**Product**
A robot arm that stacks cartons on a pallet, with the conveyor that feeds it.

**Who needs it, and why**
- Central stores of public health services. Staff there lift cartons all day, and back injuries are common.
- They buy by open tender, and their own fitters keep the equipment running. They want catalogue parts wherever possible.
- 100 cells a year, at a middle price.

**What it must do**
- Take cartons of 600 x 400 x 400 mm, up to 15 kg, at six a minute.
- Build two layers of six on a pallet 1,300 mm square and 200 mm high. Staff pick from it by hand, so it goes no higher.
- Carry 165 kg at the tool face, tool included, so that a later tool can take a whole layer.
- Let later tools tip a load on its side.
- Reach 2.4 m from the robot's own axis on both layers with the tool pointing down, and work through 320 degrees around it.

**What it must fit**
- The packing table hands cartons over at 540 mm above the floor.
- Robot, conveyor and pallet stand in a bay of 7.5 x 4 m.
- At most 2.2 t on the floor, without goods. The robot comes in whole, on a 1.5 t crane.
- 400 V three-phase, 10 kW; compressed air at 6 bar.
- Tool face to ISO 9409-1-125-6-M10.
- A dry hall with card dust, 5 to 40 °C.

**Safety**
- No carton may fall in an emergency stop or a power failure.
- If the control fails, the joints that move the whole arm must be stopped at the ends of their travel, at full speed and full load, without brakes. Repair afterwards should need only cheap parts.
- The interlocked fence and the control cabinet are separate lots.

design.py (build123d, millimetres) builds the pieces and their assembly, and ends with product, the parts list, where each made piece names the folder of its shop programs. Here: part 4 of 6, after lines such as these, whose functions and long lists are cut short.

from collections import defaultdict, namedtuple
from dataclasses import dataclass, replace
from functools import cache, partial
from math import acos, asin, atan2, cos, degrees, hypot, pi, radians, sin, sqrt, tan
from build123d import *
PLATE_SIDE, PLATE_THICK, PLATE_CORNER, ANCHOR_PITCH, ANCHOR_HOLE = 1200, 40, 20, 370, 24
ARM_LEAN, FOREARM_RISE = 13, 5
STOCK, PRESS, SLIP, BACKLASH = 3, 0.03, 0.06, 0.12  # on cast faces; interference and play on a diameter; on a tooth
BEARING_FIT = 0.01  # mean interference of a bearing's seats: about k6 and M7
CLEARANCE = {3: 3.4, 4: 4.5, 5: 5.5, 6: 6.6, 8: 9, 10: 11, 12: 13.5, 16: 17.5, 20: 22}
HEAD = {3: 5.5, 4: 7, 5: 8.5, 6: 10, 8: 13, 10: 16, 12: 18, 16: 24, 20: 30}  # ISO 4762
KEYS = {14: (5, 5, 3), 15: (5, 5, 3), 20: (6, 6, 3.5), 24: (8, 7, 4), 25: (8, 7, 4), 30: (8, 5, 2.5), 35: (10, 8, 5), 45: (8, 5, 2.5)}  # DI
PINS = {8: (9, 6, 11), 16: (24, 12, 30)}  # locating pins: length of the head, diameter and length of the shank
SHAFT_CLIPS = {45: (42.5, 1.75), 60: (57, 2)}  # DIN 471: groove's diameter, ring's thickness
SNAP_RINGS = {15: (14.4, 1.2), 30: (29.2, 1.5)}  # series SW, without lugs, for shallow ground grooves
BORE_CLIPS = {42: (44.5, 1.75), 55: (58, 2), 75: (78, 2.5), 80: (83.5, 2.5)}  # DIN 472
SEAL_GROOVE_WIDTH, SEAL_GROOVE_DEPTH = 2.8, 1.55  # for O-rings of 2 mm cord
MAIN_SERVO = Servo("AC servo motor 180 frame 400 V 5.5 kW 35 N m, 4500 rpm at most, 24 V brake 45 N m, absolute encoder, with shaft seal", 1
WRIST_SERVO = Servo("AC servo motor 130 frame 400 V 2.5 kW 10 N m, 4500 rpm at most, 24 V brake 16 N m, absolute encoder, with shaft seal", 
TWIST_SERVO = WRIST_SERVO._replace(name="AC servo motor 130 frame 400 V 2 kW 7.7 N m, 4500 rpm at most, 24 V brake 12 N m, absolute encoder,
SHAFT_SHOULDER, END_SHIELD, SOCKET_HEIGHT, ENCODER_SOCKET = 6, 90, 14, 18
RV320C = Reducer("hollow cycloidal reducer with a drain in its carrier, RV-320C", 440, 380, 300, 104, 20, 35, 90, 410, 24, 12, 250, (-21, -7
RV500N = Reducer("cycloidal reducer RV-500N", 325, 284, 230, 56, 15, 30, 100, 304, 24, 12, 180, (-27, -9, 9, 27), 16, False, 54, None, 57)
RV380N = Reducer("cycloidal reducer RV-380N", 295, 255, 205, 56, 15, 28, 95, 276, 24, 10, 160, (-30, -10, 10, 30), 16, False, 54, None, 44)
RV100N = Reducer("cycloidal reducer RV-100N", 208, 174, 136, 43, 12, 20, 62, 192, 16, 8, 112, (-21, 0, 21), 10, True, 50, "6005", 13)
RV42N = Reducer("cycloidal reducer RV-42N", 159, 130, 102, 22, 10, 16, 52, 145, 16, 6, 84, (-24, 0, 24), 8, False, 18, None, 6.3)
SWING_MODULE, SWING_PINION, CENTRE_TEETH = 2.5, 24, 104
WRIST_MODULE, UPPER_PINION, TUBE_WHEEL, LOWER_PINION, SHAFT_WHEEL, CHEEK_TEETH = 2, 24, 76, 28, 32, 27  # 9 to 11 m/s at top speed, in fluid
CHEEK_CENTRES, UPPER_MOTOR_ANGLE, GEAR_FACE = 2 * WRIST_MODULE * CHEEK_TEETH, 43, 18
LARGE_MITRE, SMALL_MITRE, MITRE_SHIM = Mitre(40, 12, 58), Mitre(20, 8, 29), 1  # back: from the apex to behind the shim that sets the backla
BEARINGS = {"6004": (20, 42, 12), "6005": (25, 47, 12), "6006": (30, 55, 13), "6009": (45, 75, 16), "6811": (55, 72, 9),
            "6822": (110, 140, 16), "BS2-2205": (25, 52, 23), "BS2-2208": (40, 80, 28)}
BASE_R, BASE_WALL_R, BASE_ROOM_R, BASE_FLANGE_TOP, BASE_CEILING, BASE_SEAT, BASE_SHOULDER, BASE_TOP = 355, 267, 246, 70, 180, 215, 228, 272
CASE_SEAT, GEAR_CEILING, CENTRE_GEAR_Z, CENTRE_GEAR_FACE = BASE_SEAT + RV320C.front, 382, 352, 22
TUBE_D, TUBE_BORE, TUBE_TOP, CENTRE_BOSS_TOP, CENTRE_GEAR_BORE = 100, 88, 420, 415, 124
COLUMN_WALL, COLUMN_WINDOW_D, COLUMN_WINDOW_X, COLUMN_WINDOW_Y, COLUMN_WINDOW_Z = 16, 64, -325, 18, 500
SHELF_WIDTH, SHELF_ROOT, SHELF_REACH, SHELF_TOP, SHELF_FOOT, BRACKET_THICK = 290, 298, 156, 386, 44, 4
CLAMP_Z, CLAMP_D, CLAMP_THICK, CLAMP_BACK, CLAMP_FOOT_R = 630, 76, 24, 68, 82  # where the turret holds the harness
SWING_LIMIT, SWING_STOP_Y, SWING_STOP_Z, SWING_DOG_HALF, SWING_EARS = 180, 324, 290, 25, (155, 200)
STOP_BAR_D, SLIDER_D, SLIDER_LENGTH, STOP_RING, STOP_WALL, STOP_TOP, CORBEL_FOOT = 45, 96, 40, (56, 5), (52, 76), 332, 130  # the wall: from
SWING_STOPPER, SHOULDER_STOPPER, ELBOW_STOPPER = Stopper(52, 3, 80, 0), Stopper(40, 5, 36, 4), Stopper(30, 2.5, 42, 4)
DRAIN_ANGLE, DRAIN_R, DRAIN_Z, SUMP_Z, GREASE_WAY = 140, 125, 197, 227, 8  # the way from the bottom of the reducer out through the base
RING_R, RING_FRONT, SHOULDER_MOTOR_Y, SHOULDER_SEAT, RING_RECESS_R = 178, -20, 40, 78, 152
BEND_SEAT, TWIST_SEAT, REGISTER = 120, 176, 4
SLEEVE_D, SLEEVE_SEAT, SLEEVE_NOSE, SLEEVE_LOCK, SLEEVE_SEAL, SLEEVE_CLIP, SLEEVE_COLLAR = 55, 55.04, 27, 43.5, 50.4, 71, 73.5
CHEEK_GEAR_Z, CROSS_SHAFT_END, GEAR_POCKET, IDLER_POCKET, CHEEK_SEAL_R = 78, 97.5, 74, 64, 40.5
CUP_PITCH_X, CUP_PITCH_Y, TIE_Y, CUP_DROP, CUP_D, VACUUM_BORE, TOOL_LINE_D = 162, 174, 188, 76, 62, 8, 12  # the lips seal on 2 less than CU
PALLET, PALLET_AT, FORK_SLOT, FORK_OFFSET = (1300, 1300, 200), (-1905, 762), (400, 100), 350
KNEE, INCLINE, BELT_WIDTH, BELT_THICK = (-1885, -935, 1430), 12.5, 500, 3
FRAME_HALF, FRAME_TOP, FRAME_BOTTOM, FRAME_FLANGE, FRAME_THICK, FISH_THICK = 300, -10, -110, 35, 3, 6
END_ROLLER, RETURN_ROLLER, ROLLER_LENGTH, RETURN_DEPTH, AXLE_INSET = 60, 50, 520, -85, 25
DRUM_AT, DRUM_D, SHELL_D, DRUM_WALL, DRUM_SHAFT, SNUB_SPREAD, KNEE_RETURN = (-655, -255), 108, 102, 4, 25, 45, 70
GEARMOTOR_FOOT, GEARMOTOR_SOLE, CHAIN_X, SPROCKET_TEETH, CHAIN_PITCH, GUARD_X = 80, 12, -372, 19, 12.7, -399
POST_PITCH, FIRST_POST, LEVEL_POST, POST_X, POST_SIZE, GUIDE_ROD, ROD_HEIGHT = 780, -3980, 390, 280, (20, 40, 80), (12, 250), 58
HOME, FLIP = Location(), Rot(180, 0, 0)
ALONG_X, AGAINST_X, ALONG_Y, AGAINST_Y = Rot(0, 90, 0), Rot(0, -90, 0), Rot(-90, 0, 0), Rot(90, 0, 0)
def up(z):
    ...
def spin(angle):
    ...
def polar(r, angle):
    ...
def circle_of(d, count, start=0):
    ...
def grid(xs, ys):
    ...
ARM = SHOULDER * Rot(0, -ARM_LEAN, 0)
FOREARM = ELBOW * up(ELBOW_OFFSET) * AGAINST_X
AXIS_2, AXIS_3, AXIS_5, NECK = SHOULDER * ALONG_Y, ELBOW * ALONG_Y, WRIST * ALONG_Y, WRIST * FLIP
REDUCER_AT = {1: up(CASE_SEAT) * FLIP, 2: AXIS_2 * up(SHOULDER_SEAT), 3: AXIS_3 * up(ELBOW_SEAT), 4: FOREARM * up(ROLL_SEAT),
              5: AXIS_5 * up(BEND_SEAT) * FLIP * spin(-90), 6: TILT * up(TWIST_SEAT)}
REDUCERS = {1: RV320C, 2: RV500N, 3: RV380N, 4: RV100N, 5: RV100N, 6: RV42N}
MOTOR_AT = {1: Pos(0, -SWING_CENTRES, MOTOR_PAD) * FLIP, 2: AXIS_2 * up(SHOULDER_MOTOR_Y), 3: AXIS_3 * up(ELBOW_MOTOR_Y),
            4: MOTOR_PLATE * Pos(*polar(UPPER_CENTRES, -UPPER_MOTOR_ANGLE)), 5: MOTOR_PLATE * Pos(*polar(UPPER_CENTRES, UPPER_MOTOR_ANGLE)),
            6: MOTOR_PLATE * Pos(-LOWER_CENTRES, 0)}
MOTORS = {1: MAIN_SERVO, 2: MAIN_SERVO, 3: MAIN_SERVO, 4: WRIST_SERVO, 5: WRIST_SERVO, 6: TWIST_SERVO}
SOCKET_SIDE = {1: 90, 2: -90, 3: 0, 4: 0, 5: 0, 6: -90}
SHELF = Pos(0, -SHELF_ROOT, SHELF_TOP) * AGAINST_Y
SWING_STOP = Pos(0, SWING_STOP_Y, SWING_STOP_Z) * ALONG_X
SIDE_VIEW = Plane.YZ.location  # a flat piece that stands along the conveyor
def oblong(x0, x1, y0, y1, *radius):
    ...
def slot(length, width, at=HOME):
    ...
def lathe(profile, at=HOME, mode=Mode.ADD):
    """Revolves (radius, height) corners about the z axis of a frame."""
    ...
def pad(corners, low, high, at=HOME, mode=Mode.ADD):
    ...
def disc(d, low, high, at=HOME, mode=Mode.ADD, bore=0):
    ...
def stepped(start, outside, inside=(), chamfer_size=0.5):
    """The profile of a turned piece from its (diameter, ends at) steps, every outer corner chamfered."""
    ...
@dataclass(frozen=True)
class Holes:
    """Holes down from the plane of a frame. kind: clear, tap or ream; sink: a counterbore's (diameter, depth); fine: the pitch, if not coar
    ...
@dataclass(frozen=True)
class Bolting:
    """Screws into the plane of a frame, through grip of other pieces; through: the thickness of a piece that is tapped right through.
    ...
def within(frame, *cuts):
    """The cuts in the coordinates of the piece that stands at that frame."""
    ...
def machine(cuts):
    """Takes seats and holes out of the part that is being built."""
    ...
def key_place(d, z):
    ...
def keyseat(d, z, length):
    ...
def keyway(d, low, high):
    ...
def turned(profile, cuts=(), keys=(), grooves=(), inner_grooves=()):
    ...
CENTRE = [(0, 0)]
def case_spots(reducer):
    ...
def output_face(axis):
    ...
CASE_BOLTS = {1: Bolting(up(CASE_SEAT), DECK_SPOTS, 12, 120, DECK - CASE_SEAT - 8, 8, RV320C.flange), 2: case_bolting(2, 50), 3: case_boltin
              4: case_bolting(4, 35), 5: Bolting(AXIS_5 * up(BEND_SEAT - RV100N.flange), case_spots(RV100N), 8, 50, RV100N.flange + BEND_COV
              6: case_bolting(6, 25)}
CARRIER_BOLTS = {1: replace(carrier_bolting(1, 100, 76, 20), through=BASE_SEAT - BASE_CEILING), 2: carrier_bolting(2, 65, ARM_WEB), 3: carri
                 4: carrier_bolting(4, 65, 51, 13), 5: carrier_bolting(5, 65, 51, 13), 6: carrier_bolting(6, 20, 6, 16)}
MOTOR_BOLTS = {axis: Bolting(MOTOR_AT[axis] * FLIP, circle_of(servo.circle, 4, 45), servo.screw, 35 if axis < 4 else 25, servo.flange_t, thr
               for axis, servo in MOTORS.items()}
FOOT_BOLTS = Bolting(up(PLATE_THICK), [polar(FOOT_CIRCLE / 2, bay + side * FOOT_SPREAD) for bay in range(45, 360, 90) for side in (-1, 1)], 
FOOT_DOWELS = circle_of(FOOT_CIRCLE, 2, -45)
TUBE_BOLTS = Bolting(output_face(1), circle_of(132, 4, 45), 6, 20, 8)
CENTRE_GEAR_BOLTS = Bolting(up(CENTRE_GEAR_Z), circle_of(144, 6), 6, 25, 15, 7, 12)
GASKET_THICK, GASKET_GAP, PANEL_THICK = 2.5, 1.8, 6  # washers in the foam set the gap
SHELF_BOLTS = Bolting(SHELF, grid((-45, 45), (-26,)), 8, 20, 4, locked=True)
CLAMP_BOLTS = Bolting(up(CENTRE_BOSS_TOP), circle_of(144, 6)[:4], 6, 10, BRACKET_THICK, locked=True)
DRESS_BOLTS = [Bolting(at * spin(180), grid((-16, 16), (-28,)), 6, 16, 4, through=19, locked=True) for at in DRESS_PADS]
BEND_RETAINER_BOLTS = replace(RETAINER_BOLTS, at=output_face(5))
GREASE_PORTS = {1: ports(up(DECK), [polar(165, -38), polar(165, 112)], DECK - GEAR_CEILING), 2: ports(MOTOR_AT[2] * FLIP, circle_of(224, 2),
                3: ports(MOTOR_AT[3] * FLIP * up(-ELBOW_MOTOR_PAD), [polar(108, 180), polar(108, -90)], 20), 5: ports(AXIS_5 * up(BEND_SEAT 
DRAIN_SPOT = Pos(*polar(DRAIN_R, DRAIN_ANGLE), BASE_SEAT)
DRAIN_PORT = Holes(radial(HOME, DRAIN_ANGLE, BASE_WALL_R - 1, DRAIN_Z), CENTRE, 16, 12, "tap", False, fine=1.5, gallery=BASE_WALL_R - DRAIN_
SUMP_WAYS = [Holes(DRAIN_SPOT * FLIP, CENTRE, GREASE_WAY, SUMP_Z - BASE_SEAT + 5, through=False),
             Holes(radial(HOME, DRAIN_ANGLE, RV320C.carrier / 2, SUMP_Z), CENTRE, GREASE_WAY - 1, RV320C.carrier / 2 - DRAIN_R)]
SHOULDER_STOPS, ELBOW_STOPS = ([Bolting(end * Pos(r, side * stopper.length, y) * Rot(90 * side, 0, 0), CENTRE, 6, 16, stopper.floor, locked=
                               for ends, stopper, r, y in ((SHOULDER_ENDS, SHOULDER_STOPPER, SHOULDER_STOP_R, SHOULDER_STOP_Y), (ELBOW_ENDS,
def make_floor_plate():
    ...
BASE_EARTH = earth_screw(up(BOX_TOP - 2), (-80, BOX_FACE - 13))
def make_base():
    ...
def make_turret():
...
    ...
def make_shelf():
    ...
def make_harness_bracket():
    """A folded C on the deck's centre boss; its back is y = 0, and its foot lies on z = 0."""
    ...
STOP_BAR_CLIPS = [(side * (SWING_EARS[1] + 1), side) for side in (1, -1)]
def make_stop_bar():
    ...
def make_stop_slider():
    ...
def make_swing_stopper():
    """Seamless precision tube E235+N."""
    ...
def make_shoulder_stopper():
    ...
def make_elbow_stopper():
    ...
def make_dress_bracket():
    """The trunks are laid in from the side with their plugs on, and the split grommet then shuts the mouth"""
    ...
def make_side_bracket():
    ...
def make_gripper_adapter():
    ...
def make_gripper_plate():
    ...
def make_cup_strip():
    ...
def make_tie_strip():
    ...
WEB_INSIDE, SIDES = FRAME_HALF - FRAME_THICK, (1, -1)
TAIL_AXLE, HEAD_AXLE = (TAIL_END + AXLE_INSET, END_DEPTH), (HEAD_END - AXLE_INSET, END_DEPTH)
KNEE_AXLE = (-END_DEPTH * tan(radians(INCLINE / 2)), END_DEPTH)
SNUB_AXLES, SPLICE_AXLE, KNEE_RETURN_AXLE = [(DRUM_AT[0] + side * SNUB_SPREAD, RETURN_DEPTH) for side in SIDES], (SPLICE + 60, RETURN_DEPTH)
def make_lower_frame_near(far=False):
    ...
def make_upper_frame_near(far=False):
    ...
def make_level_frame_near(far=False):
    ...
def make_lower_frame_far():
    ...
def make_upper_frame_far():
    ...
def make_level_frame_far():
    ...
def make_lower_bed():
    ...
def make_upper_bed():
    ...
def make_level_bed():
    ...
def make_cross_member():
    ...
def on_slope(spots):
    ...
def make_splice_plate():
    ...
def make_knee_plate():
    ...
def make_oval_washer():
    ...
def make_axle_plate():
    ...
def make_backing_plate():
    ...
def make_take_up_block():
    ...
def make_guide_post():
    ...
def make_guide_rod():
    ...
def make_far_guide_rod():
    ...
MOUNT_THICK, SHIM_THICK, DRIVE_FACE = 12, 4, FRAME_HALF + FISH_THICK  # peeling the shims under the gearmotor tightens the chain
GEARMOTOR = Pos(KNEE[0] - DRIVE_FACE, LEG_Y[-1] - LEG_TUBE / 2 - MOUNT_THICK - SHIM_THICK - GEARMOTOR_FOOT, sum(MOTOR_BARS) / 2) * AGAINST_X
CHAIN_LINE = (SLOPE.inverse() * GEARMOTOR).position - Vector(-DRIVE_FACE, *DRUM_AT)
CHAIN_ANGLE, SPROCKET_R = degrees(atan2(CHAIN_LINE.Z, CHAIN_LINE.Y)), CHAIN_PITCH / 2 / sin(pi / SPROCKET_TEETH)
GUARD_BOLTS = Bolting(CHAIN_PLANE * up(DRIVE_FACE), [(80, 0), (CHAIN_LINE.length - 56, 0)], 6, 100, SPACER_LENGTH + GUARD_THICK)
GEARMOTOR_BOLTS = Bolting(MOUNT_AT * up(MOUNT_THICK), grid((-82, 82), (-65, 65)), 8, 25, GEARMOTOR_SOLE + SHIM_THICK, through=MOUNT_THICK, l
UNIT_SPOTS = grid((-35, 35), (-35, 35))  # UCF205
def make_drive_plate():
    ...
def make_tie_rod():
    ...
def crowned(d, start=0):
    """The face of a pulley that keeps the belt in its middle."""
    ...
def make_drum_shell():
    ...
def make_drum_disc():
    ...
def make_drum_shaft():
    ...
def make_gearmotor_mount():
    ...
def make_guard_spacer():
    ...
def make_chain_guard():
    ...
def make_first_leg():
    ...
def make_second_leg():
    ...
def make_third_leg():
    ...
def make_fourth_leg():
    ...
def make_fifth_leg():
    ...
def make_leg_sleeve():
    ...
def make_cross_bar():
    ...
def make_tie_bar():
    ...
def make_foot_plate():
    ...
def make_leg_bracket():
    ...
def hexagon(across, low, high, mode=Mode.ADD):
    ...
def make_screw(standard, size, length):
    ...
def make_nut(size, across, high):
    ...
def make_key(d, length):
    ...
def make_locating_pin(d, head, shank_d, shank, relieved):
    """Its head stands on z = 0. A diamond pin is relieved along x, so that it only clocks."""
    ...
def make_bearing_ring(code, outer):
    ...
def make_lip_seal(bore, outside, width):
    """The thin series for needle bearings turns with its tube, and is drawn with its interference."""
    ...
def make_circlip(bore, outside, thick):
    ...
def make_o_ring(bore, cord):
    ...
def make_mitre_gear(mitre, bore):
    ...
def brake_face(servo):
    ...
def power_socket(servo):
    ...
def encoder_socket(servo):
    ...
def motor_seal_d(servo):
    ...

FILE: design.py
def make_stator(servo):
    """Its shaft seal keeps the gears' grease from the brake; it is drawn as one with the end shield"""
    half, flange, back, neck, seat = servo.body / 2, servo.flange / 2, brake_face(servo), servo.shaft + 5, 2 * servo.shaft + 6
    with BuildPart() as stator:
        with BuildSketch(Plane(up(brake_face(servo)))) as body:
            Rectangle(servo.body, servo.body)
            (chamfer if servo is MAIN_SERVO else fillet)(body.vertices(), servo.corner + (servo is MAIN_SERVO) * 4)
        extrude(amount=-brake_face(servo) - servo.flange_t)
        pad(oblong(-flange, flange, -flange, flange, servo.screw + 4), -servo.flange_t, 0)
        with BuildSketch(Plane(up(-END_SHIELD if servo is MAIN_SERVO else -2 * servo.flange_t))):  # the seam of the front end shield
            add(body.sketch_local)
            offset(amount=-1, kind=Kind.INTERSECTION, mode=Mode.SUBTRACT)
        extrude(amount=1.5, mode=Mode.SUBTRACT)
        if servo is MAIN_SERVO:  # flutes for the tie bolts, and the socket's plinth
            for corner in range(45, 360, 90):
                pad(oblong(half + 6, flange + 8, -10, 10, 2), back, -END_SHIELD, spin(corner), Mode.SUBTRACT)
            pad(oblong(-23, 23, -30, 30, 4), -SOCKET_HEIGHT - 1, 5 - SOCKET_HEIGHT, power_socket(servo))
        lathe(stepped(-1, [(servo.pilot - SLIP, 4)]))
        disc(servo.socket - 8, -SOCKET_HEIGHT - 2, 10, power_socket(servo))
        disc(servo.socket, -SOCKET_HEIGHT - 2, 0, power_socket(servo))
        lathe(stepped(brake_face(servo), [(neck, back + 2), (seat, back + 18), (neck, back + 20), (1.3 * half, -30), (neck, -24), (seat, -8), (neck, 4)], chamfer_size=0), mode=Mode.SUBTRACT)
        seal_groove(motor_seal_d(servo), 0)
        machine([Holes(HOME, circle_of(servo.circle, 4, 45), CLEARANCE[servo.screw], servo.flange_t)])
    return stator.part


def make_motor_bearing(servo):
    return turned(stepped(-23.97, [(2 * servo.shaft + 6 - SLIP, -8.03)], [(servo.shaft + 5 - SLIP / 2, -8.03)]))


def shaft_end_thread(servo):
    return Holes(up(servo.shaft_l), CENTRE, servo.end_screw, 22, "tap", False)


def make_rotor(servo):
    journal, back = servo.shaft + 5 - SLIP, brake_face(servo)
    with BuildPart() as rotor:
        lathe(stepped(-servo.length - 20, [(10, -servo.length + 4), (servo.shaft - 4, back), (journal, back + 20.1), (0.65 * servo.body - 1.5, -30.1), (journal, SHAFT_SHOULDER), (servo.shaft - 0.02, servo.shaft_l)]))
        extrude(slot(servo.shaft_l - 15, KEYS[servo.shaft][0] - 0.02, key_place(servo.shaft, servo.shaft_l / 2 + 3)), KEYS[servo.shaft][1])
        machine([shaft_end_thread(servo)])
    return rotor.part


def make_brake(servo):
    with BuildPart() as brake:
        with BuildSketch(Plane(up(-servo.length))) as body:
            Rectangle(servo.body, servo.body)
            (chamfer if servo is MAIN_SERVO else fillet)(body.vertices(), servo.corner + (servo is MAIN_SERVO) * 4)
            Circle(servo.shaft / 2 - 1.5, mode=Mode.SUBTRACT)
        extrude(amount=servo.length + brake_face(servo))
        chamfer(brake.faces().sort_by(Axis.Z)[0].outer_wire().edges(), 3)
    return brake.part


def make_encoder(servo):
    with BuildPart() as encoder:
        back = -servo.length - servo.cap_l
        lathe([(0, back), (servo.cap_d / 2, back, 5), (servo.cap_d / 2, -servo.length), (5.5, -servo.length), (5.5, back + 12), (0, back + 12)])
        disc(ENCODER_SOCKET - 6, -10, 8, encoder_socket(servo))
        disc(ENCODER_SOCKET, -10, 0, encoder_socket(servo))
    return encoder.part


def plug_exit(d):
    return Pos(0.75 * d, 0, 0.5 * d + 5) * ALONG_X


def make_angle_plug(d, socket):
    with BuildPart() as plug:
        lathe([(socket / 2, 0), (d / 2, 0), (d / 2, d + 4, 3), (0, d + 4), (0, 10), (socket / 2, 10)])
        disc(0.5 * d, -0.4 * d, 0, plug_exit(d))
    return plug.part


SWEEP_STRAIGHT, SWEEP_R = 52, 40
SWEEP_EXIT = Pos(SWEEP_R + 22, 0, SWEEP_STRAIGHT + SWEEP_R) * ALONG_X


def make_swept_plug():
    with BuildPart() as plug:
        lathe([(13, 0), (21, 0), (21, 24), (18, 26), (18, SWEEP_STRAIGHT), (0, SWEEP_STRAIGHT), (0, 10), (13, 10)])
        with BuildSketch(Plane(up(SWEEP_STRAIGHT))):
            Circle(18)
        revolve(axis=Axis((SWEEP_R, 0, SWEEP_STRAIGHT), (0, 1, 0)), revolution_arc=90)
        disc(40, -22, 0, SWEEP_EXIT)
    return plug.part


# ================================================================ Cycloidal reducers: pins and first-stage teeth left off
Layers = namedtuple("Layers", "ring crank wheel hold bearing disc discs_from discs_to")
FACE_SEALS = {RV320C: (108, 220, 276), RV500N: (14,), RV380N: (14,), RV100N: (127,), RV42N: (14,)}  # O-rings in the carrier's face, round all that opens there


def layers(reducer):
    """Radii of the pin ring and the crank circle, and the stack of crank wheels, hold plate, main bearings and discs."""
    length, ring_r = reducer.back + reducer.front, round(0.455 * reducer.pilot)
    wheel, bearing, thick = round(0.11 * length), round(0.15 * length), round(0.13 * length)
    hold = wheel + 2 - reducer.back
    return Layers(ring_r, (ring_r - 3 + reducer.pinion // 2) // 2, wheel, hold, bearing, thick, hold + 2 + bearing, hold + 2 + bearing + 2 * thick)


def crank_spots(reducer):
    return circle_of(2 * layers(reducer).crank, 3)


def seal_groove(bore, z, at=HOME):
    """In a face that looks up, for an O-ring of 2 mm cord."""
    disc(bore + 2 + SEAL_GROOVE_WIDTH, z - SEAL_GROOVE_DEPTH, z, at, Mode.SUBTRACT, bore=bore + 2 - SEAL_GROOVE_WIDTH)


def posts(reducer, room, z):
    with BuildSketch(Plane(up(z))) as outline:
        with BuildLine(mode=Mode.PRIVATE):
            arc = CenterArc((0, 0), reducer.post_circle / 2, 60 + reducer.post_angles[0], 2 * reducer.post_angles[-1])
        with PolarLocations(0, 3):
            SlotArc(arc, 1.55 * reducer.post_screw + room)
    return outline.sketch


def case_holes(reducer):
    if reducer is RV320C:
        return Holes(FLIP, case_spots(reducer), reducer.screw, reducer.flange, "tap")
    return Holes(FLIP, case_spots(reducer), CLEARANCE[reducer.screw], reducer.flange)


def carrier_holes(reducer):
    axis = next(axis for axis in REDUCERS if REDUCERS[axis] is reducer)
    retainer = within(REDUCER_AT[5], BEND_RETAINER_BOLTS.tapped) * (reducer is RV100N)
    return within(REDUCER_AT[axis], CARRIER_BOLTS[axis].clear if reducer.through else CARRIER_BOLTS[axis].tapped, *[TUBE_BOLTS.tapped, *SUMP_WAYS] * (axis == 1)) + retainer


def make_reducer_case(reducer):
    stack, nose, pilot = layers(reducer), reducer.front - 7, reducer.pilot - SLIP
    with BuildPart() as case:
        lathe(stepped(-reducer.back, [(pilot, 0), (reducer.d, reducer.flange), (pilot, nose)], [(2 * stack.ring, stack.discs_from), (2 * stack.ring - 8, stack.discs_to), (2 * stack.ring, nose)]))
        disc(reducer.pilot + 1, -6.4, -3.6, mode=Mode.SUBTRACT, bore=reducer.pilot - 3)
        machine([case_holes(reducer)])
    return case.part


def make_reducer_carrier(reducer):
    stack, d = layers(reducer), reducer.carrier - SLIP
    if reducer is RV320C:
        inside = [(BEARINGS["6822"][1] - BEARING_FIT, stack.hold + 16), (126, stack.hold + 20), (reducer.bore, reducer.front - 12), (TUBE_D + SLIP, reducer.front)]
    elif reducer.through:
        inside = [(reducer.bore, reducer.front - 24), (BEARINGS["6005"][1] - BEARING_FIT, reducer.front)]
    else:
        inside = [(reducer.bore, reducer.front - 10), (GREASE_WAY, reducer.front)]
    with BuildPart() as carrier:
        lathe(stepped(stack.hold, [(d + 8, stack.hold + 2), (d, stack.discs_to + stack.bearing), (d + 8, stack.discs_to + stack.bearing + 2), (d, reducer.front)]))
        lathe(stepped(stack.hold, inside, chamfer_size=0), mode=Mode.SUBTRACT)
        disc(d + 2, stack.discs_from, stack.discs_to, mode=Mode.SUBTRACT)
        extrude(posts(reducer, 0, stack.discs_from), 2 * stack.disc)
        for bore in FACE_SEALS[reducer]:
            seal_groove(bore, reducer.front)
        if reducer is RV320C:
            seal_groove(14, 0, REDUCER_AT[1].inverse() * DRAIN_SPOT * FLIP)
        machine([Holes(up(stack.hold) * FLIP, crank_spots(reducer), round(0.35 * stack.crank), stack.discs_to + stack.bearing - stack.hold), *carrier_holes(reducer)])
    return carrier.part


def make_main_bearing(reducer):
    stack = layers(reducer)
    r, R, w = (reducer.carrier - SLIP) / 2, stack.ring - SLIP / 2, stack.bearing
    near, far = r + 0.4 * (R - r), r + 0.6 * (R - r)
    return turned([(r, 0), (near, 0), (near, 2), (far, 2), (far, 0.03), (R, 0.03), (R, w - 0.03), (far, w - 0.03), (far, w - 2), (near, w - 2), (near, w), (r, w)])


def make_cycloid_disc(reducer):
    stack, lobes = layers(reducer), 39
    with BuildPart() as cycloid:
        with BuildSketch():
            with BuildLine():
                mean, lobe = 0.985 * (stack.ring - 4.3), 0.015 * (stack.ring - 4.3)
                for k in range(2 * lobes):
                    ThreePointArc(*[polar(mean + (-1) ** k * lobe * (step == 0.5), 180 * (k + step) / lobes) for step in (0, 0.5, 1)])
            make_face()
            Circle(reducer.bore / 2 + 2, mode=Mode.SUBTRACT)
            with Locations(*crank_spots(reducer)):
                Circle(round(0.25 * stack.crank), mode=Mode.SUBTRACT)
        extrude(amount=stack.disc - 0.6)
        extrude(posts(reducer, 3, 0), stack.disc, mode=Mode.SUBTRACT)
    return cycloid.part


def make_crankshaft(reducer):
    stack = layers(reducer)
    journal = round(0.35 * stack.crank)
    return turned(stepped(1 - reducer.back, [(2 * stack.crank - reducer.pinion - 0.6, stack.hold - 1), (journal, stack.discs_from), (2 * round(0.25 * stack.crank), stack.discs_to),
                                             (journal, stack.discs_to + stack.bearing)]))


def make_input_gear(axis):
    reducer = REDUCERS[axis]
    stack = layers(reducer)
    with BuildPart() as gear:
        if axis == 1:
            seat = CASE_SEAT - CENTRE_GEAR_Z
            lathe(stepped(CASE_SEAT - GEAR_CEILING - 16, [(110 + BEARING_FIT, CASE_SEAT - GEAR_CEILING), (117, seat - CENTRE_GEAR_FACE), (CENTRE_GEAR_BORE - SLIP, seat), (160, seat + 12), (124, 1 - reducer.back),
                                                           (reducer.pinion, stack.hold - 1), (117, stack.hold), (110 + BEARING_FIT, stack.hold + 16)], [(reducer.bore, stack.hold + 16)]))
            machine(within(REDUCER_AT[1], CENTRE_GEAR_BOLTS.tapped))
        elif axis < 4:
            start = SHOULDER_MOTOR_Y - SHOULDER_SEAT
            end = start + MAIN_SERVO.shaft_l + 9
            lathe(stepped(start + SHAFT_SHOULDER, [(50, -reducer.back), (reducer.pinion, stack.hold), (50, end)], [(MAIN_SERVO.shaft, end - 8), (CLEARANCE[10], end)]))
            keyway(MAIN_SERVO.shaft, start, end - 8)
        elif axis == 4:
            lathe(stepped(ROLL_HUB[0], [(60, ROLL_HUB[1] + 3), (reducer.pinion, stack.hold - 1)], [(45 - PRESS, ROLL_HUB[1]), (34, stack.hold - 1)]))
            keyway(45, *ROLL_HUB)
        elif axis == 5:
            lathe(stepped(1 - reducer.back, [(reducer.pinion, stack.hold - 1), (30, reducer.front - 24), (25 + BEARING_FIT, BEND_SEAT - 33)]))
            keyseat(*BEND_INPUT_KEY)
        else:
            seat = CHEEK_CENTRES + SMALL_MITRE.back - TWIST_SEAT
            lathe(stepped(seat - 14, [(15, seat), (25 + BEARING_FIT, seat + 24), (30, -reducer.back + 0.5), (reducer.pinion, stack.hold)]))
            keyseat(*TWIST_INPUT_KEY)
    return gear.part


BEND_INPUT_KEY, TWIST_INPUT_KEY = (25, BEND_SEAT - 45, 20), (15, CHEEK_CENTRES + 22 - TWIST_SEAT, 10)


# ================================================================ Other bought units
def make_grease_plug(d):
    """The taper of its thread is left off"""
    with BuildPart() as plug:
        lathe(stepped(-9, [(d, -1)]))
        hexagon(d / 2, -5, 0, Mode.SUBTRACT)
    return plug.part


def make_grease_nipple():
    with BuildPart() as nipple:
        lathe([(0, -5.5), (3, -5.5), (3, 3), (2.2, 6), (3.25, 8, 1.5), (2, 10), (0, 10)])
        hexagon(7, 0, 3)
    return nipple.part


def make_blanking_plug():
    return turned(stepped(-10, [(VACUUM_BORE + 2 * PRESS, 0), (VACUUM_BORE + 4, 8)]))


def make_bulkhead_connector(size, bolts):
    with BuildPart() as housing:
        for outline, margin, low, high, mode in ((size.flange, 0, 0, 4, Mode.ADD), (size.window, 7, 4, 28, Mode.ADD), (size.window, -4, -14, 0, Mode.ADD), (size.window, -2, 14, 28, Mode.SUBTRACT)):
            with BuildSketch(Plane(up(low))):
                RectangleRounded(*[side + margin for side in outline], 4)
            extrude(amount=high - low, mode=mode)
        machine(within(bolts.at, bolts.clear))
    return housing.part


def make_bulkhead_union():
    with BuildPart() as union:
        lathe(stepped(-20, [(16, 0), (18, 20)], [(8, 20)]))
        pad(circle_of(24, 6), 0, 6)
        disc(8, -20, 20, mode=Mode.SUBTRACT)
    return union.part


def make_flanged_box(size, bolts):
    """A small housing on a mounting flange."""
    half_x, half_y = (max(size[k] / 2, max(abs(spot[k]) for spot in bolts.spots) + 1.2 * bolts.size) for k in (0, 1))
    with BuildPart() as box:
        pad(oblong(-half_x, half_x, -half_y, half_y, 3), 0, bolts.grip)
        pad(oblong(-size[0] / 2, size[0] / 2, -size[1] / 2, size[1] / 2, 3), bolts.grip, size[2])
        machine(within(bolts.at, bolts.clear))
    return box.part


def make_junction_box():
    (width, length, height), lead_d = JUNCTION_BOX, {"power": 24, "encoder": 19}
    with BuildPart() as box:
        add(make_flanged_box(JUNCTION_BOX, JUNCTION_BOLTS))
        for (axis, (x, _)), (kind, z) in grid(LEAD_LANES.items(), LEAD_LEVELS.items()):
            lathe(stepped(0, [(lead_d[kind] + 4 * (axis == 3 and kind == "power"), GLAND_LENGTH)], chamfer_size=2), Pos(x, length / 2, z) * ALONG_Y)
        for line, spot in TRUNK_PLUGS.items():
            lathe(stepped(0, [(2 * HARNESS[line][0] + 8, 18), (HARNESS[line][0] + 12, TRUNK_PLUG_LENGTH)], chamfer_size=1), Pos(*spot, height))
        lathe(stepped(0, [(24, GLAND_LENGTH)], chamfer_size=2), Pos(TOOL_GLAND[0], -length / 2, TOOL_GLAND[1]) * AGAINST_Y)
        lathe(stepped(0, [(15, 12)], chamfer_size=2), Pos(width / 2, *EARTH_GLAND) * ALONG_X)
    return box.part


def make_harness_clamp():
    half, groove = CLAMP_THICK / 2, BRACKET_THICK / 2
    profile = stepped(-half, [(CLAMP_D + 4, -groove), (CLAMP_D + 0.4, groove), (CLAMP_D + 4, half)])
    return turned(profile, [Holes(up(half), [spot], d, CLAMP_THICK) for d, *spot in RISERS.values()])


def make_harness_grommet():
    with BuildPart() as grommet:
        extrude(slot(*GROMMET_SIZE), 4)
        for z in (-2, 4):
            extrude(slot(GROMMET_SIZE[0] + 3, GROMMET_SIZE[1] + 3, up(z)), 2)
        machine([Holes(up(6), [(x, 0)], d + 0.5, 8) for d, x in HARNESS.values()])
    return grommet.part


def make_column_grommet():
    return turned(stepped(0, [(COLUMN_WINDOW_D + 2, COLUMN_WALL)], chamfer_size=2), [Holes(up(COLUMN_WALL), [(x, 0)], d, COLUMN_WALL) for d, x in HARNESS.values()])


def make_hose_saddle():
    with BuildPart() as saddle:
        extrude(slot(90, 16), 3)
        pad(oblong(-11, 11, 1, 19, 4), -8, 8, AGAINST_Y)
        disc(TOOL_LINE_D + 1, -8, 8, up(10) * AGAINST_Y, Mode.SUBTRACT)
        machine(within(PAD_BOLTS[0].at, PAD_BOLTS[0].clear))
    return saddle.part


CUP_PORT = CUP_DROP - 34


def make_cup_stem():
    """Its plunger, spring and check valve are drawn as one with the guide"""
    with BuildPart() as stem:
        lathe(stepped(-44, [(9, -36), (6, -26), (14, 22), (10, CUP_PORT - 8), (17, CUP_PORT + 8), (10, CUP_DROP - 20)]))
        disc(VACUUM_BORE + 5, -22, 22, up(CUP_PORT) * ALONG_Y)
        disc(VACUUM_BORE, -22, 22, up(CUP_PORT) * ALONG_Y, Mode.SUBTRACT)
        disc(4.2, CUP_PORT - 3, CUP_DROP, mode=Mode.SUBTRACT)
    return stem.part


def make_suction_cup():
    r = CUP_D / 2
    return turned([(5, -26), (10, -26), (10, -20), (r, -14), (r - 8, -8), (r + 1, -0.6), (r + 1, 0), (r - 1, 0), (r - 11, -8), (r - 3, -14), (8, -19), (5, -20)])


def make_foot():
    with BuildPart() as foot:
        lathe([(0, 0), (40, 0), (40, 8), (30, 18, 10), (12, 24), (12, 32), (8, 34), (8, 205), (0, 205)])
    return foot.part


AXLE_HALF = WEB_INSIDE - FISH_THICK
AXLE_THREADS = [Holes(end * up(AXLE_HALF), CENTRE, 8, 22, "tap", False) for end in (HOME, FLIP)]


def make_roller_axle():
    half = ROLLER_LENGTH / 2 + 0.1
    return turned(stepped(-AXLE_HALF, [(17, -half - 3), (23, -half), (17, half), (23, half + 3), (17, AXLE_HALF)]), AXLE_THREADS)


def make_roller_shell(d):
    """Crowns centre the belt, and the tail roller's two jack screws trim its run. Nothing touches its edges."""
    half = ROLLER_LENGTH / 2
    outside = crowned(d, -half) if d == END_ROLLER else [(d / 2, -half), (d / 2, half)]
    end = [((17 + SLIP) / 2, half), ((17 + SLIP) / 2, half - 20), (d / 2 - 2.5, half - 20)]
    return turned([*outside, *end, *[(r, -z) for r, z in end[::-1]]])


def make_drum_lagging():
    return turned(crowned(DRUM_D) + crowned(SHELL_D + SLIP)[::-1])


def belt_wheels():
    """(y, z, radius) of what the belt runs round, in order; a negative radius bears on its outer face."""
    drum_side = on_slope([(*SNUB_AXLES[0], -RETURN_ROLLER / 2), (*DRUM_AT, DRUM_D / 2), (*SNUB_AXLES[1], -RETURN_ROLLER / 2), (*SPLICE_AXLE, -RETURN_ROLLER / 2), (*TAIL_AXLE, END_ROLLER / 2)])
    return [(*KNEE_AXLE, END_ROLLER / 2), (*HEAD_AXLE, END_ROLLER / 2), (*KNEE_RETURN_AXLE, -RETURN_ROLLER / 2), *drum_side]


def belt_face(outer):
    wheels = [(Vector(y, z), r + BELT_THICK * (outer - (r < 0))) for y, z, r in belt_wheels()]
    spans = []
    for (a, ra), (b, rb) in zip(wheels, wheels[1:] + wheels[:1]):
        normal = (b - a).normalized().rotate(Axis.Z, degrees(acos((ra - rb) / (b - a).length)))
        spans.append((a + normal * ra, b + normal * rb))
    with BuildSketch(Plane.YZ) as face:
        with BuildLine():
            for (start, end), (following, _) in zip(spans, spans[1:] + spans[:1]):
                Line(start, end)
                TangentArc(end, following, tangent=end - start)
        make_face()
    return face.sketch


def make_belt():
    with BuildPart() as belt:
        extrude(belt_face(True), BELT_WIDTH / 2, both=True)
        extrude(belt_face(False), BELT_WIDTH / 2, both=True, mode=Mode.SUBTRACT)
    return belt.part


def make_unit_housing():
    with BuildPart() as housing:
        pad(oblong(-47.5, 47.5, -47.5, 47.5, 12), 0, 14)
        lathe([(0, 14), (35, 14), (33, 27, 4), (0, 27)])
        lathe(stepped(0, [(38, 9), (52 + SLIP, 23), (38, 27)], chamfer_size=0), mode=Mode.SUBTRACT)
        machine([Holes(up(14), UNIT_SPOTS, 12, 14)])
    return housing.part


INSERT_GRUB = Holes(Pos(18, 0, 32) * ALONG_X, CENTRE, 6, 7, "tap")
SPROCKET_GRUB = Holes(spin(90) * Pos(26, 0, -16) * ALONG_X, CENTRE, 6, 15, "tap")


def make_unit_insert():
    return turned(stepped(2, [(36, 9.05), (52, 22.95), (36, 37)], [(DRUM_SHAFT + SLIP, 37)]), [INSERT_GRUB])


def make_sprocket():
    with BuildPart() as sprocket:
        lathe(stepped(-24, [(52, -3.6), (2 * SPROCKET_R + 6, 3.6)], [(DRUM_SHAFT + SLIP, 3.6)]))
        machine([Holes(up(4), circle_of(2 * SPROCKET_R, SPROCKET_TEETH), 8.7, 8), SPROCKET_GRUB])
        keyway(DRUM_SHAFT, -24, 4)
    return sprocket.part


def make_chain():
    """The links are drawn as one band that straddles the teeth"""
    centres = CHAIN_LINE.length
    with BuildPart() as chain:
        for r, half, mode in ((SPROCKET_R + 5.9, 8, Mode.ADD), (SPROCKET_R - 5.9, 8, Mode.SUBTRACT), (SPROCKET_R + 3.05, 3.9, Mode.SUBTRACT)):
            extrude(slot(centres + 2 * r, 2 * r, Pos(centres / 2, 0)), half, both=True, mode=mode)
    return chain.part


GEARMOTOR_THREAD = within(GEARMOTOR, GEARMOTOR_BOLTS.clear, replace(GUARD_BOLTS.tapped, spots=GUARD_BOLTS.spots[1:]))


def make_gearmotor():
    with BuildPart() as case:
        pad(oblong(-68, 68, -66, GEARMOTOR_FOOT - 8, 22), -170, 0)
        pad(oblong(-95, 95, GEARMOTOR_FOOT - GEARMOTOR_SOLE, GEARMOTOR_FOOT), -165, -5)
        lathe([(0, -350), (70, -350, 20), (70, -290), (66, -288), (66, -170), (0, -170)])
        lathe(stepped(-1, [(56, 38)]))
        pad(oblong(-42, 42, -112, -55, 6), -275, -185)
        lathe(stepped(-80, [(70, -50), (30, 38)], chamfer_size=0), mode=Mode.SUBTRACT)
        machine(GEARMOTOR_THREAD)
    return case.part


def make_gearmotor_shaft():
    with BuildPart() as shaft:
        lathe(stepped(-79.9, [(69, -50.1), (30 - SLIP, -CHAIN_X - DRIVE_FACE - 24), (DRUM_SHAFT, 88)]))
        extrude(slot(36, KEYS[DRUM_SHAFT][0] - 0.02, key_place(DRUM_SHAFT, 64)), KEYS[DRUM_SHAFT][1])
    return shaft.part


def make_photo_eye():
    with BuildPart() as sensor:
        pad(oblong(-12, 36, -10, 10, 3), -16, 8)
        disc(GUIDE_ROD[0], -16, 0, mode=Mode.SUBTRACT)
        disc(12, 8, 9, Pos(22, 0))
    return sensor.part


def make_pallet():
    with BuildPart() as pallet:
        Box(*PALLET, align=(Align.CENTER, Align.CENTER, Align.MIN))
        with Locations(up(PALLET[2] / 2)):
            with PolarLocations(FORK_OFFSET, 4):
                Box(FORK_SLOT[0], PALLET[1], FORK_SLOT[1], mode=Mode.SUBTRACT)
    return pallet.part


# ================================================================ Parts list
YELLOW, FRAME_GREY, STEEL, BLACK = "#f5b92e paint", "#8d858a paint", "steel", "blackened steel"
IRON, MILD, GEAR_STEEL, SHAFT_STEEL, ALUMINIUM = "ductile iron", "mild steel S235", "case-hardening steel 16MnCr5", "alloy steel 42CrMo4", "aluminium 6061-T6"
PIECES, SHAPES = {}, {}
PLACES, BODIES, JOINS = defaultdict(list), defaultdict(list), []


def made(material, finish, *makers):
    for maker in makers:
        folder = maker.__name__.removeprefix("make_")
        name = folder.replace("_", " ").capitalize()
        PIECES[name], SHAPES[name] = {"folder": folder, "material": material, "finish": finish}, maker


def bought(name, sold_as, maker, *sizes, **facts):
    PIECES[name], SHAPES[name] = {"bought": sold_as, **facts}, partial(maker, *sizes)
    return name


def point(place):
    return [round(v, 3) for v in place.position]


def heading(place):
    return [round(v, 6) for v in Axis(place).direction]


def threads(*holes):
    return [{"male": False, "d": row.d, "pitch": row.pitch, "from": point(place), "to": point(place * up(-row.depth))} for row in holes if row.kind == "tap" for place in row.places]


def stud(d, pitch, low, high):
    return [{"male": True, "d": d, "pitch": pitch, "from": [0, 0, high], "to": [0, 0, low]}]


made(IRON, YELLOW, make_base, make_turret, make_upper_arm, make_elbow_housing, make_wrist_body, make_tilt_housing, make_balancer_can, make_balancer_cap)
made("aluminium A356", YELLOW, make_forearm)
made(MILD, STEEL, make_bearing_retainer)

made(MILD, YELLOW, make_floor_plate, make_connector_panel, make_shelf, make_harness_bracket, make_dress_bracket, make_side_bracket, make_can_cover)
made("structural steel S355", YELLOW, make_rod_eye, make_cable_tube)
made(ALUMINIUM, YELLOW, make_motor_plate, make_bend_cover, make_cheek_cover)
made(GEAR_STEEL, STEEL, make_swing_pinion, make_centre_gear, make_roll_pinion, make_bend_pinion, make_twist_pinion, make_roll_wheel, make_bend_wheel, make_twist_wheel, make_cheek_gear, make_cheek_idler)
made(SHAFT_STEEL, STEEL, make_roll_tube, make_cross_shaft, make_crank_pin)
made("hardened shaft steel", STEEL, make_bend_tube, make_twist_shaft, make_idler_pin)
made("sintered bronze", "bronze", make_steady_bush)  # oil-impregnated
made(SHAFT_STEEL, YELLOW, make_trunnion_pin, make_tool_flange)
made(SHAFT_STEEL, "chrome", make_balancer_rod)
made("steel C45", STEEL, make_bearing_sleeve, make_gear_spacer, make_quill, make_piston)
made("phosphor bronze", "bronze", make_rod_bush)
made("spring steel", BLACK, make_outer_spring, make_middle_spring, make_inner_spring)
made("foam", "black rubber", make_panel_gasket)  # closed-cell NBR
made("FR4", "green plastic", make_battery_board)
made(ALUMINIUM, "black anodised aluminium", make_gripper_adapter)
made(ALUMINIUM, "aluminium", make_gripper_plate, make_cup_strip, make_tie_strip)
made(MILD, "zinc steel", make_splice_plate, make_knee_plate, make_axle_plate, make_backing_plate, make_tie_rod, make_guard_spacer)
made(MILD, FRAME_GREY, make_lower_frame_near, make_upper_frame_near, make_level_frame_near, make_lower_frame_far, make_upper_frame_far, make_level_frame_far, make_lower_bed, make_upper_bed,
     make_level_bed, make_cross_member, make_oval_washer, make_take_up_block, make_guide_post, make_drive_plate, make_gearmotor_mount, make_chain_guard, make_first_leg, make_second_leg, make_third_leg,
     make_fourth_leg, make_fifth_leg, make_leg_sleeve, make_cross_bar, make_tie_bar, make_foot_plate, make_leg_bracket)
made("structural steel S355", FRAME_GREY, make_drum_shell, make_drum_disc, make_drum_shaft)
made(SHAFT_STEEL, "zinc steel", make_guide_rod, make_far_guide_rod, make_stop_bar)
made("steel C45", "zinc steel", make_stop_slider)
made("structural steel S355", BLACK, make_guide_tube)
made(MILD, YELLOW, make_swing_stopper, make_shoulder_stopper, make_elbow_stopper)


# ================================================================ Assembly: each call sets copies in place and gives their step of the order
def copy_at(name, body, place):
    PLACES[name].append(place)
    BODIES[body].append(f"{name}-{len(PLACES[name])}")
    return BODIES[body][-1]


def last(name):
    return f"{name}-{len(PLACES[name])}"


def step(names, way, travel):
    """The copies come from the +z side of the frame way."""
    return {"put": names, "from": heading(way), "travel": travel}


def put(name, body, places, way, travel, **joins):
    names = [copy_at(name, body, place) for place in (places if isinstance(places, list) else [places])]
    JOINS.extend([copy, other, kind] for kind, others in joins.items() for other in ([others] if isinstance(others, str) else others) for copy in names)
    return [step(names, way, travel)]


def group(name, steps, way, travel):
    return [{"group": name, "steps": steps}, step(["@" + name], way, travel)]


def screw(size, length, standard="ISO4762", locked=False, **facts):
    kind = {"ISO4762": "Cap screw", "ISO7380": "Button screw", "ISO4017": "Hexagon bolt", "ISO4026": "Set screw", "ISO4027": "Cone set screw"}[standard]
    return bought(f"{kind} M{size}x{length}" + " with thread lock" * locked, f"{standard} M{size}x{length}", make_screw, standard, size, length, **facts)


def bolt(bolts, body, travel=0):
    return put(screw(bolts.size, bolts.length, bolts.standard, bolts.locked, finish=BLACK), body, bolts.places, bolts.at, travel or bolts.length + bolts.sink + 5)


def nut(size):
    return bought(f"Nut M{size}", f"ISO4032 M{size}", make_nut, size, HEAD[size], {10: 8.4, 16: 14.8}[size])


def dowel(d, length):
    return bought(f"Dowel {d}x{length}", f"ISO2338 {d}x{length}", ring, 0, d, length, d / 10)


def locating_pin(d, relieved):
    """Pressed in by its shank; the head is a close sliding fit."""
    kind = "diamond" if relieved else "round"
    return bought(f"{kind.capitalize()} pin {d}", "{} locating pin, head {} x {}, shank {} x {}".format(kind, d, *PINS[d]), make_locating_pin, d, *PINS[d], relieved, material="steel", finish=STEEL)


def key(frame, size, body, shaft):
    d, z, length = size
    name = "{}x{}x{}".format(*KEYS[d][:2], length)
    place = frame * key_place(d, z)
    return put(bought(f"Key {name}", f"parallel key DIN 6885 A {name}", make_key, d, length, material="steel", finish=STEEL), body, place, place, 10, press=shaft)


def bearing(code, place, way, travel, shaft, housing):
    """shaft, housing: the (body, copy) that grips each ring; no copy, if the ring slides in its seat."""
    kind = "sealed spherical roller" if code.startswith("BS2") else "sealed C4 ball" if code == "6009" else "sealed ball"
    sold_as = f"BEARING {code}" if code in ("6004", "6005") else "{} bearing {} {}x{}x{}".format(kind, code, *BEARINGS[code])
    names = []
    for outer, (body, seat) in enumerate((shaft, housing)):
        names.append(copy_at(bought(f"Bearing {code} {'outer' if outer else 'inner'} ring", sold_as, make_bearing_ring, code, outer, material="steel", finish=STEEL), body, place))
        if seat:
            JOINS.append([names[-1], seat, "press"])
    return [step(names, way, travel)]


def circlip(d, frame, face, side, body, way, travel):
    """It lies against a face, on that side of it."""
    groove, thick = {**SHAFT_CLIPS, **SNAP_RINGS, **BORE_CLIPS}[d]
    standard, rim = (("internal circlip DIN 472", round(0.88 * d)) if d in BORE_CLIPS else ("external circlip DIN 471", round(1.12 * d + 2)) if d in SHAFT_CLIPS else
                     ("external circlip without lugs SW", round(1.06 * d + 2)))
    name = bought(f"Circlip {d}", f"{standard} {d}x{thick}", make_circlip, *sorted((groove, rim)), thick, material="spring steel", finish=BLACK, flexible=True)
    return put(name, body, frame * up(face - thick * (side < 0)), way, travel)


def shim_ring(bore, outside, place, body, way, thick=MITRE_SHIM):
    name = bought(f"Shim ring {bore}x{outside}", f"shim ring {bore}x{outside}x{thick}, chosen from a set in steps of 0.05", ring, bore + 0.1, outside, thick, material="steel", finish=STEEL)
    return put(name, body, place * up(-thick), way, 35)


def needle_bearing(bore, outside):
    return bought(f"Needle bearing HK{bore}12", f"drawn-cup needle bearing HK{bore}12", ring, bore + 0.04, outside + 0.045, NEEDLE_WIDTH, 0.5, material="steel", finish=STEEL)


def lip_seal(*size):
    return bought("Lip seal {}x{}x{}".format(*size), "radial shaft seal NBR {}x{}x{}".format(*size), make_lip_seal, *size, material="rubber NBR", finish="black rubber")


def o_ring(bore, cord=2):
    return bought(f"O-ring {bore:g}x{cord}", f"ORING {bore:g}x{cord}", make_o_ring, bore, cord, material="rubber NBR")


def mitre_gear(mitre, bore):
    return bought(f"Mitre gear z{mitre.teeth} bore {bore}", f"hardened mitre gear module 2, {mitre.teeth} teeth, keyed bore {bore} R7", make_mitre_gear, mitre, bore, material="steel", finish=STEEL)


def end_washer(size, outside, thick):
    return bought(f"End washer M{size}", f"shaft end washer {CLEARANCE[size]}x{outside}x{thick}", ring, CLEARANCE[size], outside, thick, material="steel", finish=STEEL)


def washers(size, places, body):
    return put(bought(f"Spacer washer M{size}", f"spacer washer {size + 0.4}x{2 * size}x{GASKET_GAP}", ring, size + 0.4, 2 * size, GASKET_GAP, material="steel", finish=STEEL), body, places, places[0], 10)


def earth_point(bolts, body):
    lug = bought("Earth lug", "ring terminal M6", ring, 6.4, 12, 1.6, material="copper", finish="tin")
    lock = bought("Toothed washer M6", "toothed lock washer DIN 6798 A 6.4", ring, 6.4, 11, 0.7, material="spring steel", finish="zinc steel")
    return put(lug, body, bolts.tapped.places, bolts.at, 10) + put(lock, body, bolts.places[0] * FLIP, bolts.at, 10) + bolt(bolts, body)


def grease_plugs(body, *rows, name="Grease plug"):
    d, pitch = rows[0].d, rows[0].pitch
    plug = bought(name, f"taper plug DIN 906 M{d}x{pitch}", make_grease_plug, d, material="steel", finish=BLACK, threads=stud(d, pitch, -9, -1))
    return [entry for row in rows for entry in put(plug, body, row.places, row.at, 15)]


def reducer_part(axis, part, share, maker, *sizes, **facts):
    reducer = REDUCERS[axis]
    return bought(f"{reducer.name.split()[-1].replace('-', '')} {part}", reducer.name, maker, *sizes, **{"material": "steel", "finish": STEEL, **({"grams": round(reducer.kg * share * 10)} if share else {}), **facts})


def reducer_unit(axis, case_body, carrier_body):
    """The copies of one reducer; the large parts have their share of its catalogue mass, in per cent."""
    reducer, at, stack = REDUCERS[axis], REDUCER_AT[axis], layers(REDUCERS[axis])
    parts = [(reducer_part(axis, "case", 27, make_reducer_case, reducer, finish=YELLOW, threads=threads(case_holes(reducer))), case_body, [HOME]),
             (reducer_part(axis, "carrier", 40, make_reducer_carrier, reducer, finish=YELLOW, threads=threads(*carrier_holes(reducer))), carrier_body, [HOME]),
             (reducer_part(axis, "main bearing", 0, make_main_bearing, reducer), carrier_body, [up(stack.hold + 2), up(stack.discs_to)]),
             (reducer_part(axis, "cycloid disc", 7, make_cycloid_disc, reducer), carrier_body, [up(stack.discs_from), up(stack.discs_from + stack.disc + 0.6)]),
             (reducer_part(axis, "crankshaft", 0, make_crankshaft, reducer), carrier_body, [Pos(*spot) for spot in crank_spots(reducer)]),
             (reducer_part(axis, "oil seal", 0, make_lip_seal, reducer.carrier, 2 * stack.ring, 7, material="rubber NBR", finish="black rubber"), case_body, [up(reducer.front - 7.5) * FLIP])]
    return [copy_at(name, body, at * place) for name, body, places in parts for place in places]


def input_gear(axis):
    part = {4: "hollow input gear", 5: "input shaft"}.get(axis, "input gear")
    return reducer_part(axis, part, 0, make_input_gear, axis, **({"threads": threads(*within(REDUCER_AT[1], CENTRE_GEAR_BOLTS.tapped))} if axis == 1 else {}))


def sealed_reducer(axis, case_body, carrier_body):
    """With the O-rings on its pilot and in its carrier's face."""
    at = REDUCER_AT[axis]
    steps = [step(reducer_unit(axis, case_body, carrier_body), at, 10), *put(o_ring(REDUCERS[axis].pilot - 3), case_body, at * up(-5), at * FLIP, 20)]
    for bore in FACE_SEALS[REDUCERS[axis]]:
        steps += put(o_ring(bore), carrier_body, output_face(axis) * up(-0.78), at, 10)
    return steps


AXES = {1: "swing", 2: "shoulder", 3: "elbow", 4: "roll", 5: "bend", 6: "twist"}
SERVO_NAMES = {MAIN_SERVO: "Main motor", WRIST_SERVO: "Wrist motor", TWIST_SERVO: "Twist motor"}
MOTOR_BODY = {1: "turret", 2: "turret", 3: "forearm", 4: "forearm", 5: "forearm", 6: "forearm"}
PLUG_TURNS = {1: (180, 90), 2: (180, 90), 3: (180, -90), 4: (180, 90), 5: (180, 90), 6: (-90, -90)}  # power, encoder
MOTOR_COPIES, POWER_EXIT, ENCODER_EXIT = {}, {}, {}


def mesh(direction, wheel, pinion):
    """The turn that lets a pinion, which lies in that direction from its wheel, mesh with it."""
    return spin(direction + 180 + (180 + direction * wheel) / pinion)


ROTOR_AT = {1: MOTOR_AT[1] * mesh(90, CENTRE_TEETH, SWING_PINION), 2: MOTOR_AT[2], 3: MOTOR_AT[3], 4: MOTOR_AT[4] * mesh(-UPPER_MOTOR_ANGLE, TUBE_WHEEL, UPPER_PINION),
            5: MOTOR_AT[5] * mesh(UPPER_MOTOR_ANGLE, TUBE_WHEEL, UPPER_PINION), 6: MOTOR_AT[6] * mesh(180, SHAFT_WHEEL, LOWER_PINION)}


def motor(axis):
    """A servo takes its gear on the bench, is bolted in and is plugged."""
    servo, body, rotor, shaft = MOTORS[axis], MOTOR_BODY[axis], f"{AXES[axis]} rotor", ROTOR_AT[axis]
    at = MOTOR_AT[axis] * spin(SOCKET_SIDE[axis])
    part = lambda name, share, maker, **facts: bought(f"{SERVO_NAMES[servo]} {name}", servo.name, maker, servo, **{"material": "steel", "finish": YELLOW, "grams": servo.kg * share * 10, **facts})
    MOTOR_COPIES[axis] = [copy_at(part("stator", 56, make_stator), body, at), copy_at(part("rotor", 25, make_rotor, finish=STEEL, threads=threads(shaft_end_thread(servo))), rotor, shaft),
                          copy_at(part("brake", 15, make_brake), body, at), copy_at(part("encoder", 2, make_encoder), body, at),
                          *[copy_at(part("bearing", 1, make_motor_bearing, finish=STEEL), rotor + share, at * up(z))
                            for z, share in ((0, " with roll" * (axis > 4)), (brake_face(servo) + 26, " with bend" * (axis > 5)))]]
    steps = [step(MOTOR_COPIES[axis], at, 10), *put(o_ring(motor_seal_d(servo)), body, at * up(-0.78), at, 90)]
    if axis in (2, 3):
        steps += put(input_gear(axis), rotor, REDUCER_AT[axis], at, 90) + bolt(Bolting(shaft * up(servo.shaft_l), CENTRE, servo.end_screw, 25, 9, locked=True), rotor)
    else:
        gear, length = {1: (SWING_PINION_GEAR, 25), 4: (ROLL_PINION, 80), 5: (BEND_PINION, 50), 6: (TWIST_PINION, 20)}[axis]
        end, thick = max(z for _, z in gear.profile), 4 if axis == 1 else 3
        steps += put(f"{AXES[axis].capitalize()} pinion", rotor, shaft, at, 90) + put(end_washer(servo.end_screw, servo.shaft + 10, thick), rotor, shaft * up(end), at, 10)
        steps += bolt(Bolting(shaft * up(end), CENTRE, servo.end_screw, length, thick, locked=True), rotor)
    power, signal = at * power_socket(servo) * spin(PLUG_TURNS[axis][0]), at * encoder_socket(servo) * spin(PLUG_TURNS[axis][1])
    POWER_EXIT[axis], ENCODER_EXIT[axis] = power * (SWEEP_EXIT if axis in (1, 3) else plug_exit(servo.socket)), signal * plug_exit(ENCODER_SOCKET)
    facts = {"material": "aluminium", "finish": YELLOW}
    plug = (bought("Swept power plug", "keyed bayonet plug with swept backshell, 6 poles, 600 V 46 A", make_swept_plug, grams=220, **facts) if axis in (1, 3) else
            bought(f"Power plug {servo.socket}", f"keyed angle plug size {servo.socket}, 6 poles, 600 V {46 if axis == 2 else 23} A", make_angle_plug, servo.socket, servo.socket - 8, grams=90, **facts))
    return [*group(f"motor {axis}", steps, at * FLIP, 140), *bolt(MOTOR_BOLTS[axis], body), *put(plug, body, power, power, 15, press=MOTOR_COPIES[axis][0]),
            *put(bought("Encoder plug", "keyed angle plug M17, 9 poles", make_angle_plug, ENCODER_SOCKET, ENCODER_SOCKET - 6, grams=30, **facts), body, signal, signal, 12, press=MOTOR_COPIES[axis][3])]


def build_base():
    steps = put("Floor plate", "ground", HOME, HOME, 10)
    for relieved, spot in enumerate(FOOT_DOWELS):
        steps += put(locating_pin(16, relieved), "ground", Pos(*spot, PLATE_THICK) * spin(-45), HOME, 40, press="Floor plate-1")
    steps += put("Base", "ground", HOME, HOME, 60) + bolt(FOOT_BOLTS, "ground") + earth_point(BASE_EARTH, "ground") + grease_plugs("ground", DRAIN_PORT, name="Drain plug")
    unit = sealed_reducer(1, "turret", "ground") + put("Cable tube", "ground", up(BASE_SEAT), FLIP, 220) + bolt(TUBE_BOLTS, "ground") + put(o_ring(14), "ground", DRAIN_SPOT * up(0.78), FLIP, 10)
    steps += group("swing reducer", unit, HOME, 80) + bolt(CARRIER_BOLTS[1], "ground")
    sleeve = ("centre gear", "RV320C input gear-1")
    gear = put(input_gear(1), "centre gear", REDUCER_AT[1], HOME, 10) + put("Centre gear", "centre gear", up(CENTRE_GEAR_Z), HOME, 60) + bolt(CENTRE_GEAR_BOLTS, "centre gear")
    gear += bearing("6822", REDUCER_AT[1] * up(layers(RV320C).hold), FLIP, 20, sleeve, ("ground", "RV320C carrier-1")) + bearing("6822", up(GEAR_CEILING), HOME, 20, sleeve, ("turret", None))
    return steps + group("centre gear", gear, HOME, 140) + build_swing_stop()


def build_swing_stop():
    """The rings grip the bar, keep the stoppers against the ears, and catch the slider when the dog flicks it."""
    cushion = bought("Stop ring", "polyurethane ring buffer {} x {} for a {} bar".format(*STOP_RING, STOP_BAR_D), ring, STOP_BAR_D - 0.6, *STOP_RING, 1, material="TPU", finish="black rubber")
    seats = [SWING_STOP * end * up(SWING_EARS[0] - SWING_STOPPER.length) for end in (HOME, FLIP)]
    steps = put("Swing stopper", "ground", seats, HOME, 80) + put(cushion, "ground", [seat * up(-STOP_RING[1]) for seat in seats], HOME, 80, press="Stop bar-1")
    steps += put("Stop slider", "swing stop", SWING_STOP, HOME, 100) + put("Stop bar", "ground", SWING_STOP, SWING_STOP, 2 * SWING_EARS[1] + 30)
    for (face, side), way in zip(STOP_BAR_CLIPS, (ALONG_X, AGAINST_X)):
        steps += circlip(STOP_BAR_D, SWING_STOP, face, side, "ground", way, 15)
    return steps


def build_turret():
    steps = put("Turret", "turret", HOME, HOME, 160) + bolt(CASE_BOLTS[1], "turret")
    steps += put(lip_seal(TUBE_D, 120, 12), "turret", up(CENTRE_BOSS_TOP) * FLIP, HOME, 25, press="Turret-1") + grease_plugs("turret", GREASE_PORTS[1]) + grease_plugs("turret", GREASE_PORTS[2])
    steps += group("shoulder reducer", sealed_reducer(2, "turret", "upper arm"), AXIS_2, 30) + bolt(CASE_BOLTS[2], "turret")
    grommet = bought("Column grommet", "split cable grommet 64 for three lines", make_column_grommet, material="rubber NBR", finish="black rubber")
    for at in (Pos(-211, COLUMN_WINDOW_Y, COLUMN_WINDOW_Z) * SIDE_VIEW, Pos(COLUMN_WINDOW_X, 85, COLUMN_WINDOW_Z) * ALONG_Y):
        steps += put(grommet, "turret", at, at, 40, press="Turret-1")
    steps += stoppers("Shoulder stopper", SHOULDER_STOPS, "turret")
    clamp = bought("Harness clamp", "split strain-relief grommet 76 for seven lines", make_harness_clamp, material="rubber NBR", finish="black rubber")
    steps += put("Harness bracket", "turret", CLAMP_BOLTS.at * Pos(0, -CLAMP_BACK), HOME, 30) + bolt(CLAMP_BOLTS, "turret") + put(clamp, "turret", up(CLAMP_Z - BRACKET_THICK / 2), HOME, 30, press="Harness bracket-1")
    return steps + motor(1) + put("Shelf", "turret", SHELF, SHELF, 20) + bolt(SHELF_BOLTS, "turret")


def stoppers(name, stops, body):
    return [step for bolts in stops for step in put(name, body, bolts.at, bolts.at, 20) + bolt(bolts, body, 60)]


def build_upper_arm():
    steps = put("Upper arm", "upper arm", ARM, AXIS_2, 60) + bolt(CARRIER_BOLTS[2], "upper arm") + motor(2)
    for port, bolts in zip(ARM_PORTS, DRESS_BOLTS):
        steps += grease_plugs("upper arm", port) + put("Dress bracket", "upper arm", bolts.at, bolts.at, 20) + bolt(bolts, "upper arm")
        grommet = bought("Harness grommet", "split cable grommet for three lines", make_harness_grommet, material="rubber NBR", finish="black rubber")
        steps += put(grommet, "upper arm", bolts.at * GROMMET_AT, bolts.at * GROMMET_AT * FLIP, 12)
    elbow = put("Elbow housing", "forearm", FOREARM, HOME, 10) + grease_plugs("forearm", GREASE_PORTS[3], *LEVEL_PORTS) + stoppers("Elbow stopper", ELBOW_STOPS, "forearm")
    elbow += group("elbow reducer", sealed_reducer(3, "forearm", "upper arm"), AXIS_3, 70) + bolt(CASE_BOLTS[3], "forearm")
    return steps + group("elbow", elbow, AXIS_3 * FLIP, 130) + bolt(CARRIER_BOLTS[3], "upper arm") + motor(3)

def cross_cartridge(at, body, housing_body):
    """A cross shaft in its sleeve, with a mitre gear at the inner end and a cheek gear at the outer."""
    steps = put("Bearing sleeve", housing_body, at, at, 10)
    sleeve, shaft = last("Bearing sleeve"), f"Cross shaft-{len(PLACES['Bearing sleeve'])}"
    steps += bearing("6004", at * up(SMALL_MITRE.back), at, 50, (body, shaft), (housing_body, sleeve)) + put("Cross shaft", body, at, at, 70)
    steps += bearing("6004", at * up(SLEEVE_CLIP - 12), at, 40, (body, shaft), (housing_body, sleeve)) + circlip(42, at, SLEEVE_CLIP, 1, housing_body, at, 30)
    if housing_body == "wrist":
        steps += bearing("6811", at * up(SLEEVE_COLLAR - CHEEK_BEARING_WIDTH), at * FLIP, 65, ("wrist", sleeve), ("hand", last(o_ring(CHEEK_SEAT - 1))))
    steps += put(o_ring(SLEEVE_D - 3), housing_body, at * up(SLEEVE_SEAL), at * FLIP, 45)
    steps += shim_ring(15, 26, at * up(SMALL_MITRE.back), body, at * FLIP) + key(at, CROSS_KEYS[0], body, shaft) + put(mitre_gear(SMALL_MITRE, 15), body, at, at * FLIP, 20, press=shaft)
    return steps + put("Gear spacer", body, at, at, 35) + key(at, CROSS_KEYS[1], body, shaft) + put("Cheek gear", body, at * up(CHEEK_GEAR_Z), at, 30, press=shaft)


# Each shaft of the twist train is clocked so that its teeth fall into the gaps of the one before.
CROSS_TURN, BEND_INPUT_TURN = 180 / SMALL_MITRE.teeth - FOREARM_RISE, 180 / LARGE_MITRE.teeth
IDLER_TURN, TWIST_INPUT_TURN = 180 / CHEEK_TEETH - CROSS_TURN, 180 / SMALL_MITRE.teeth - CROSS_TURN
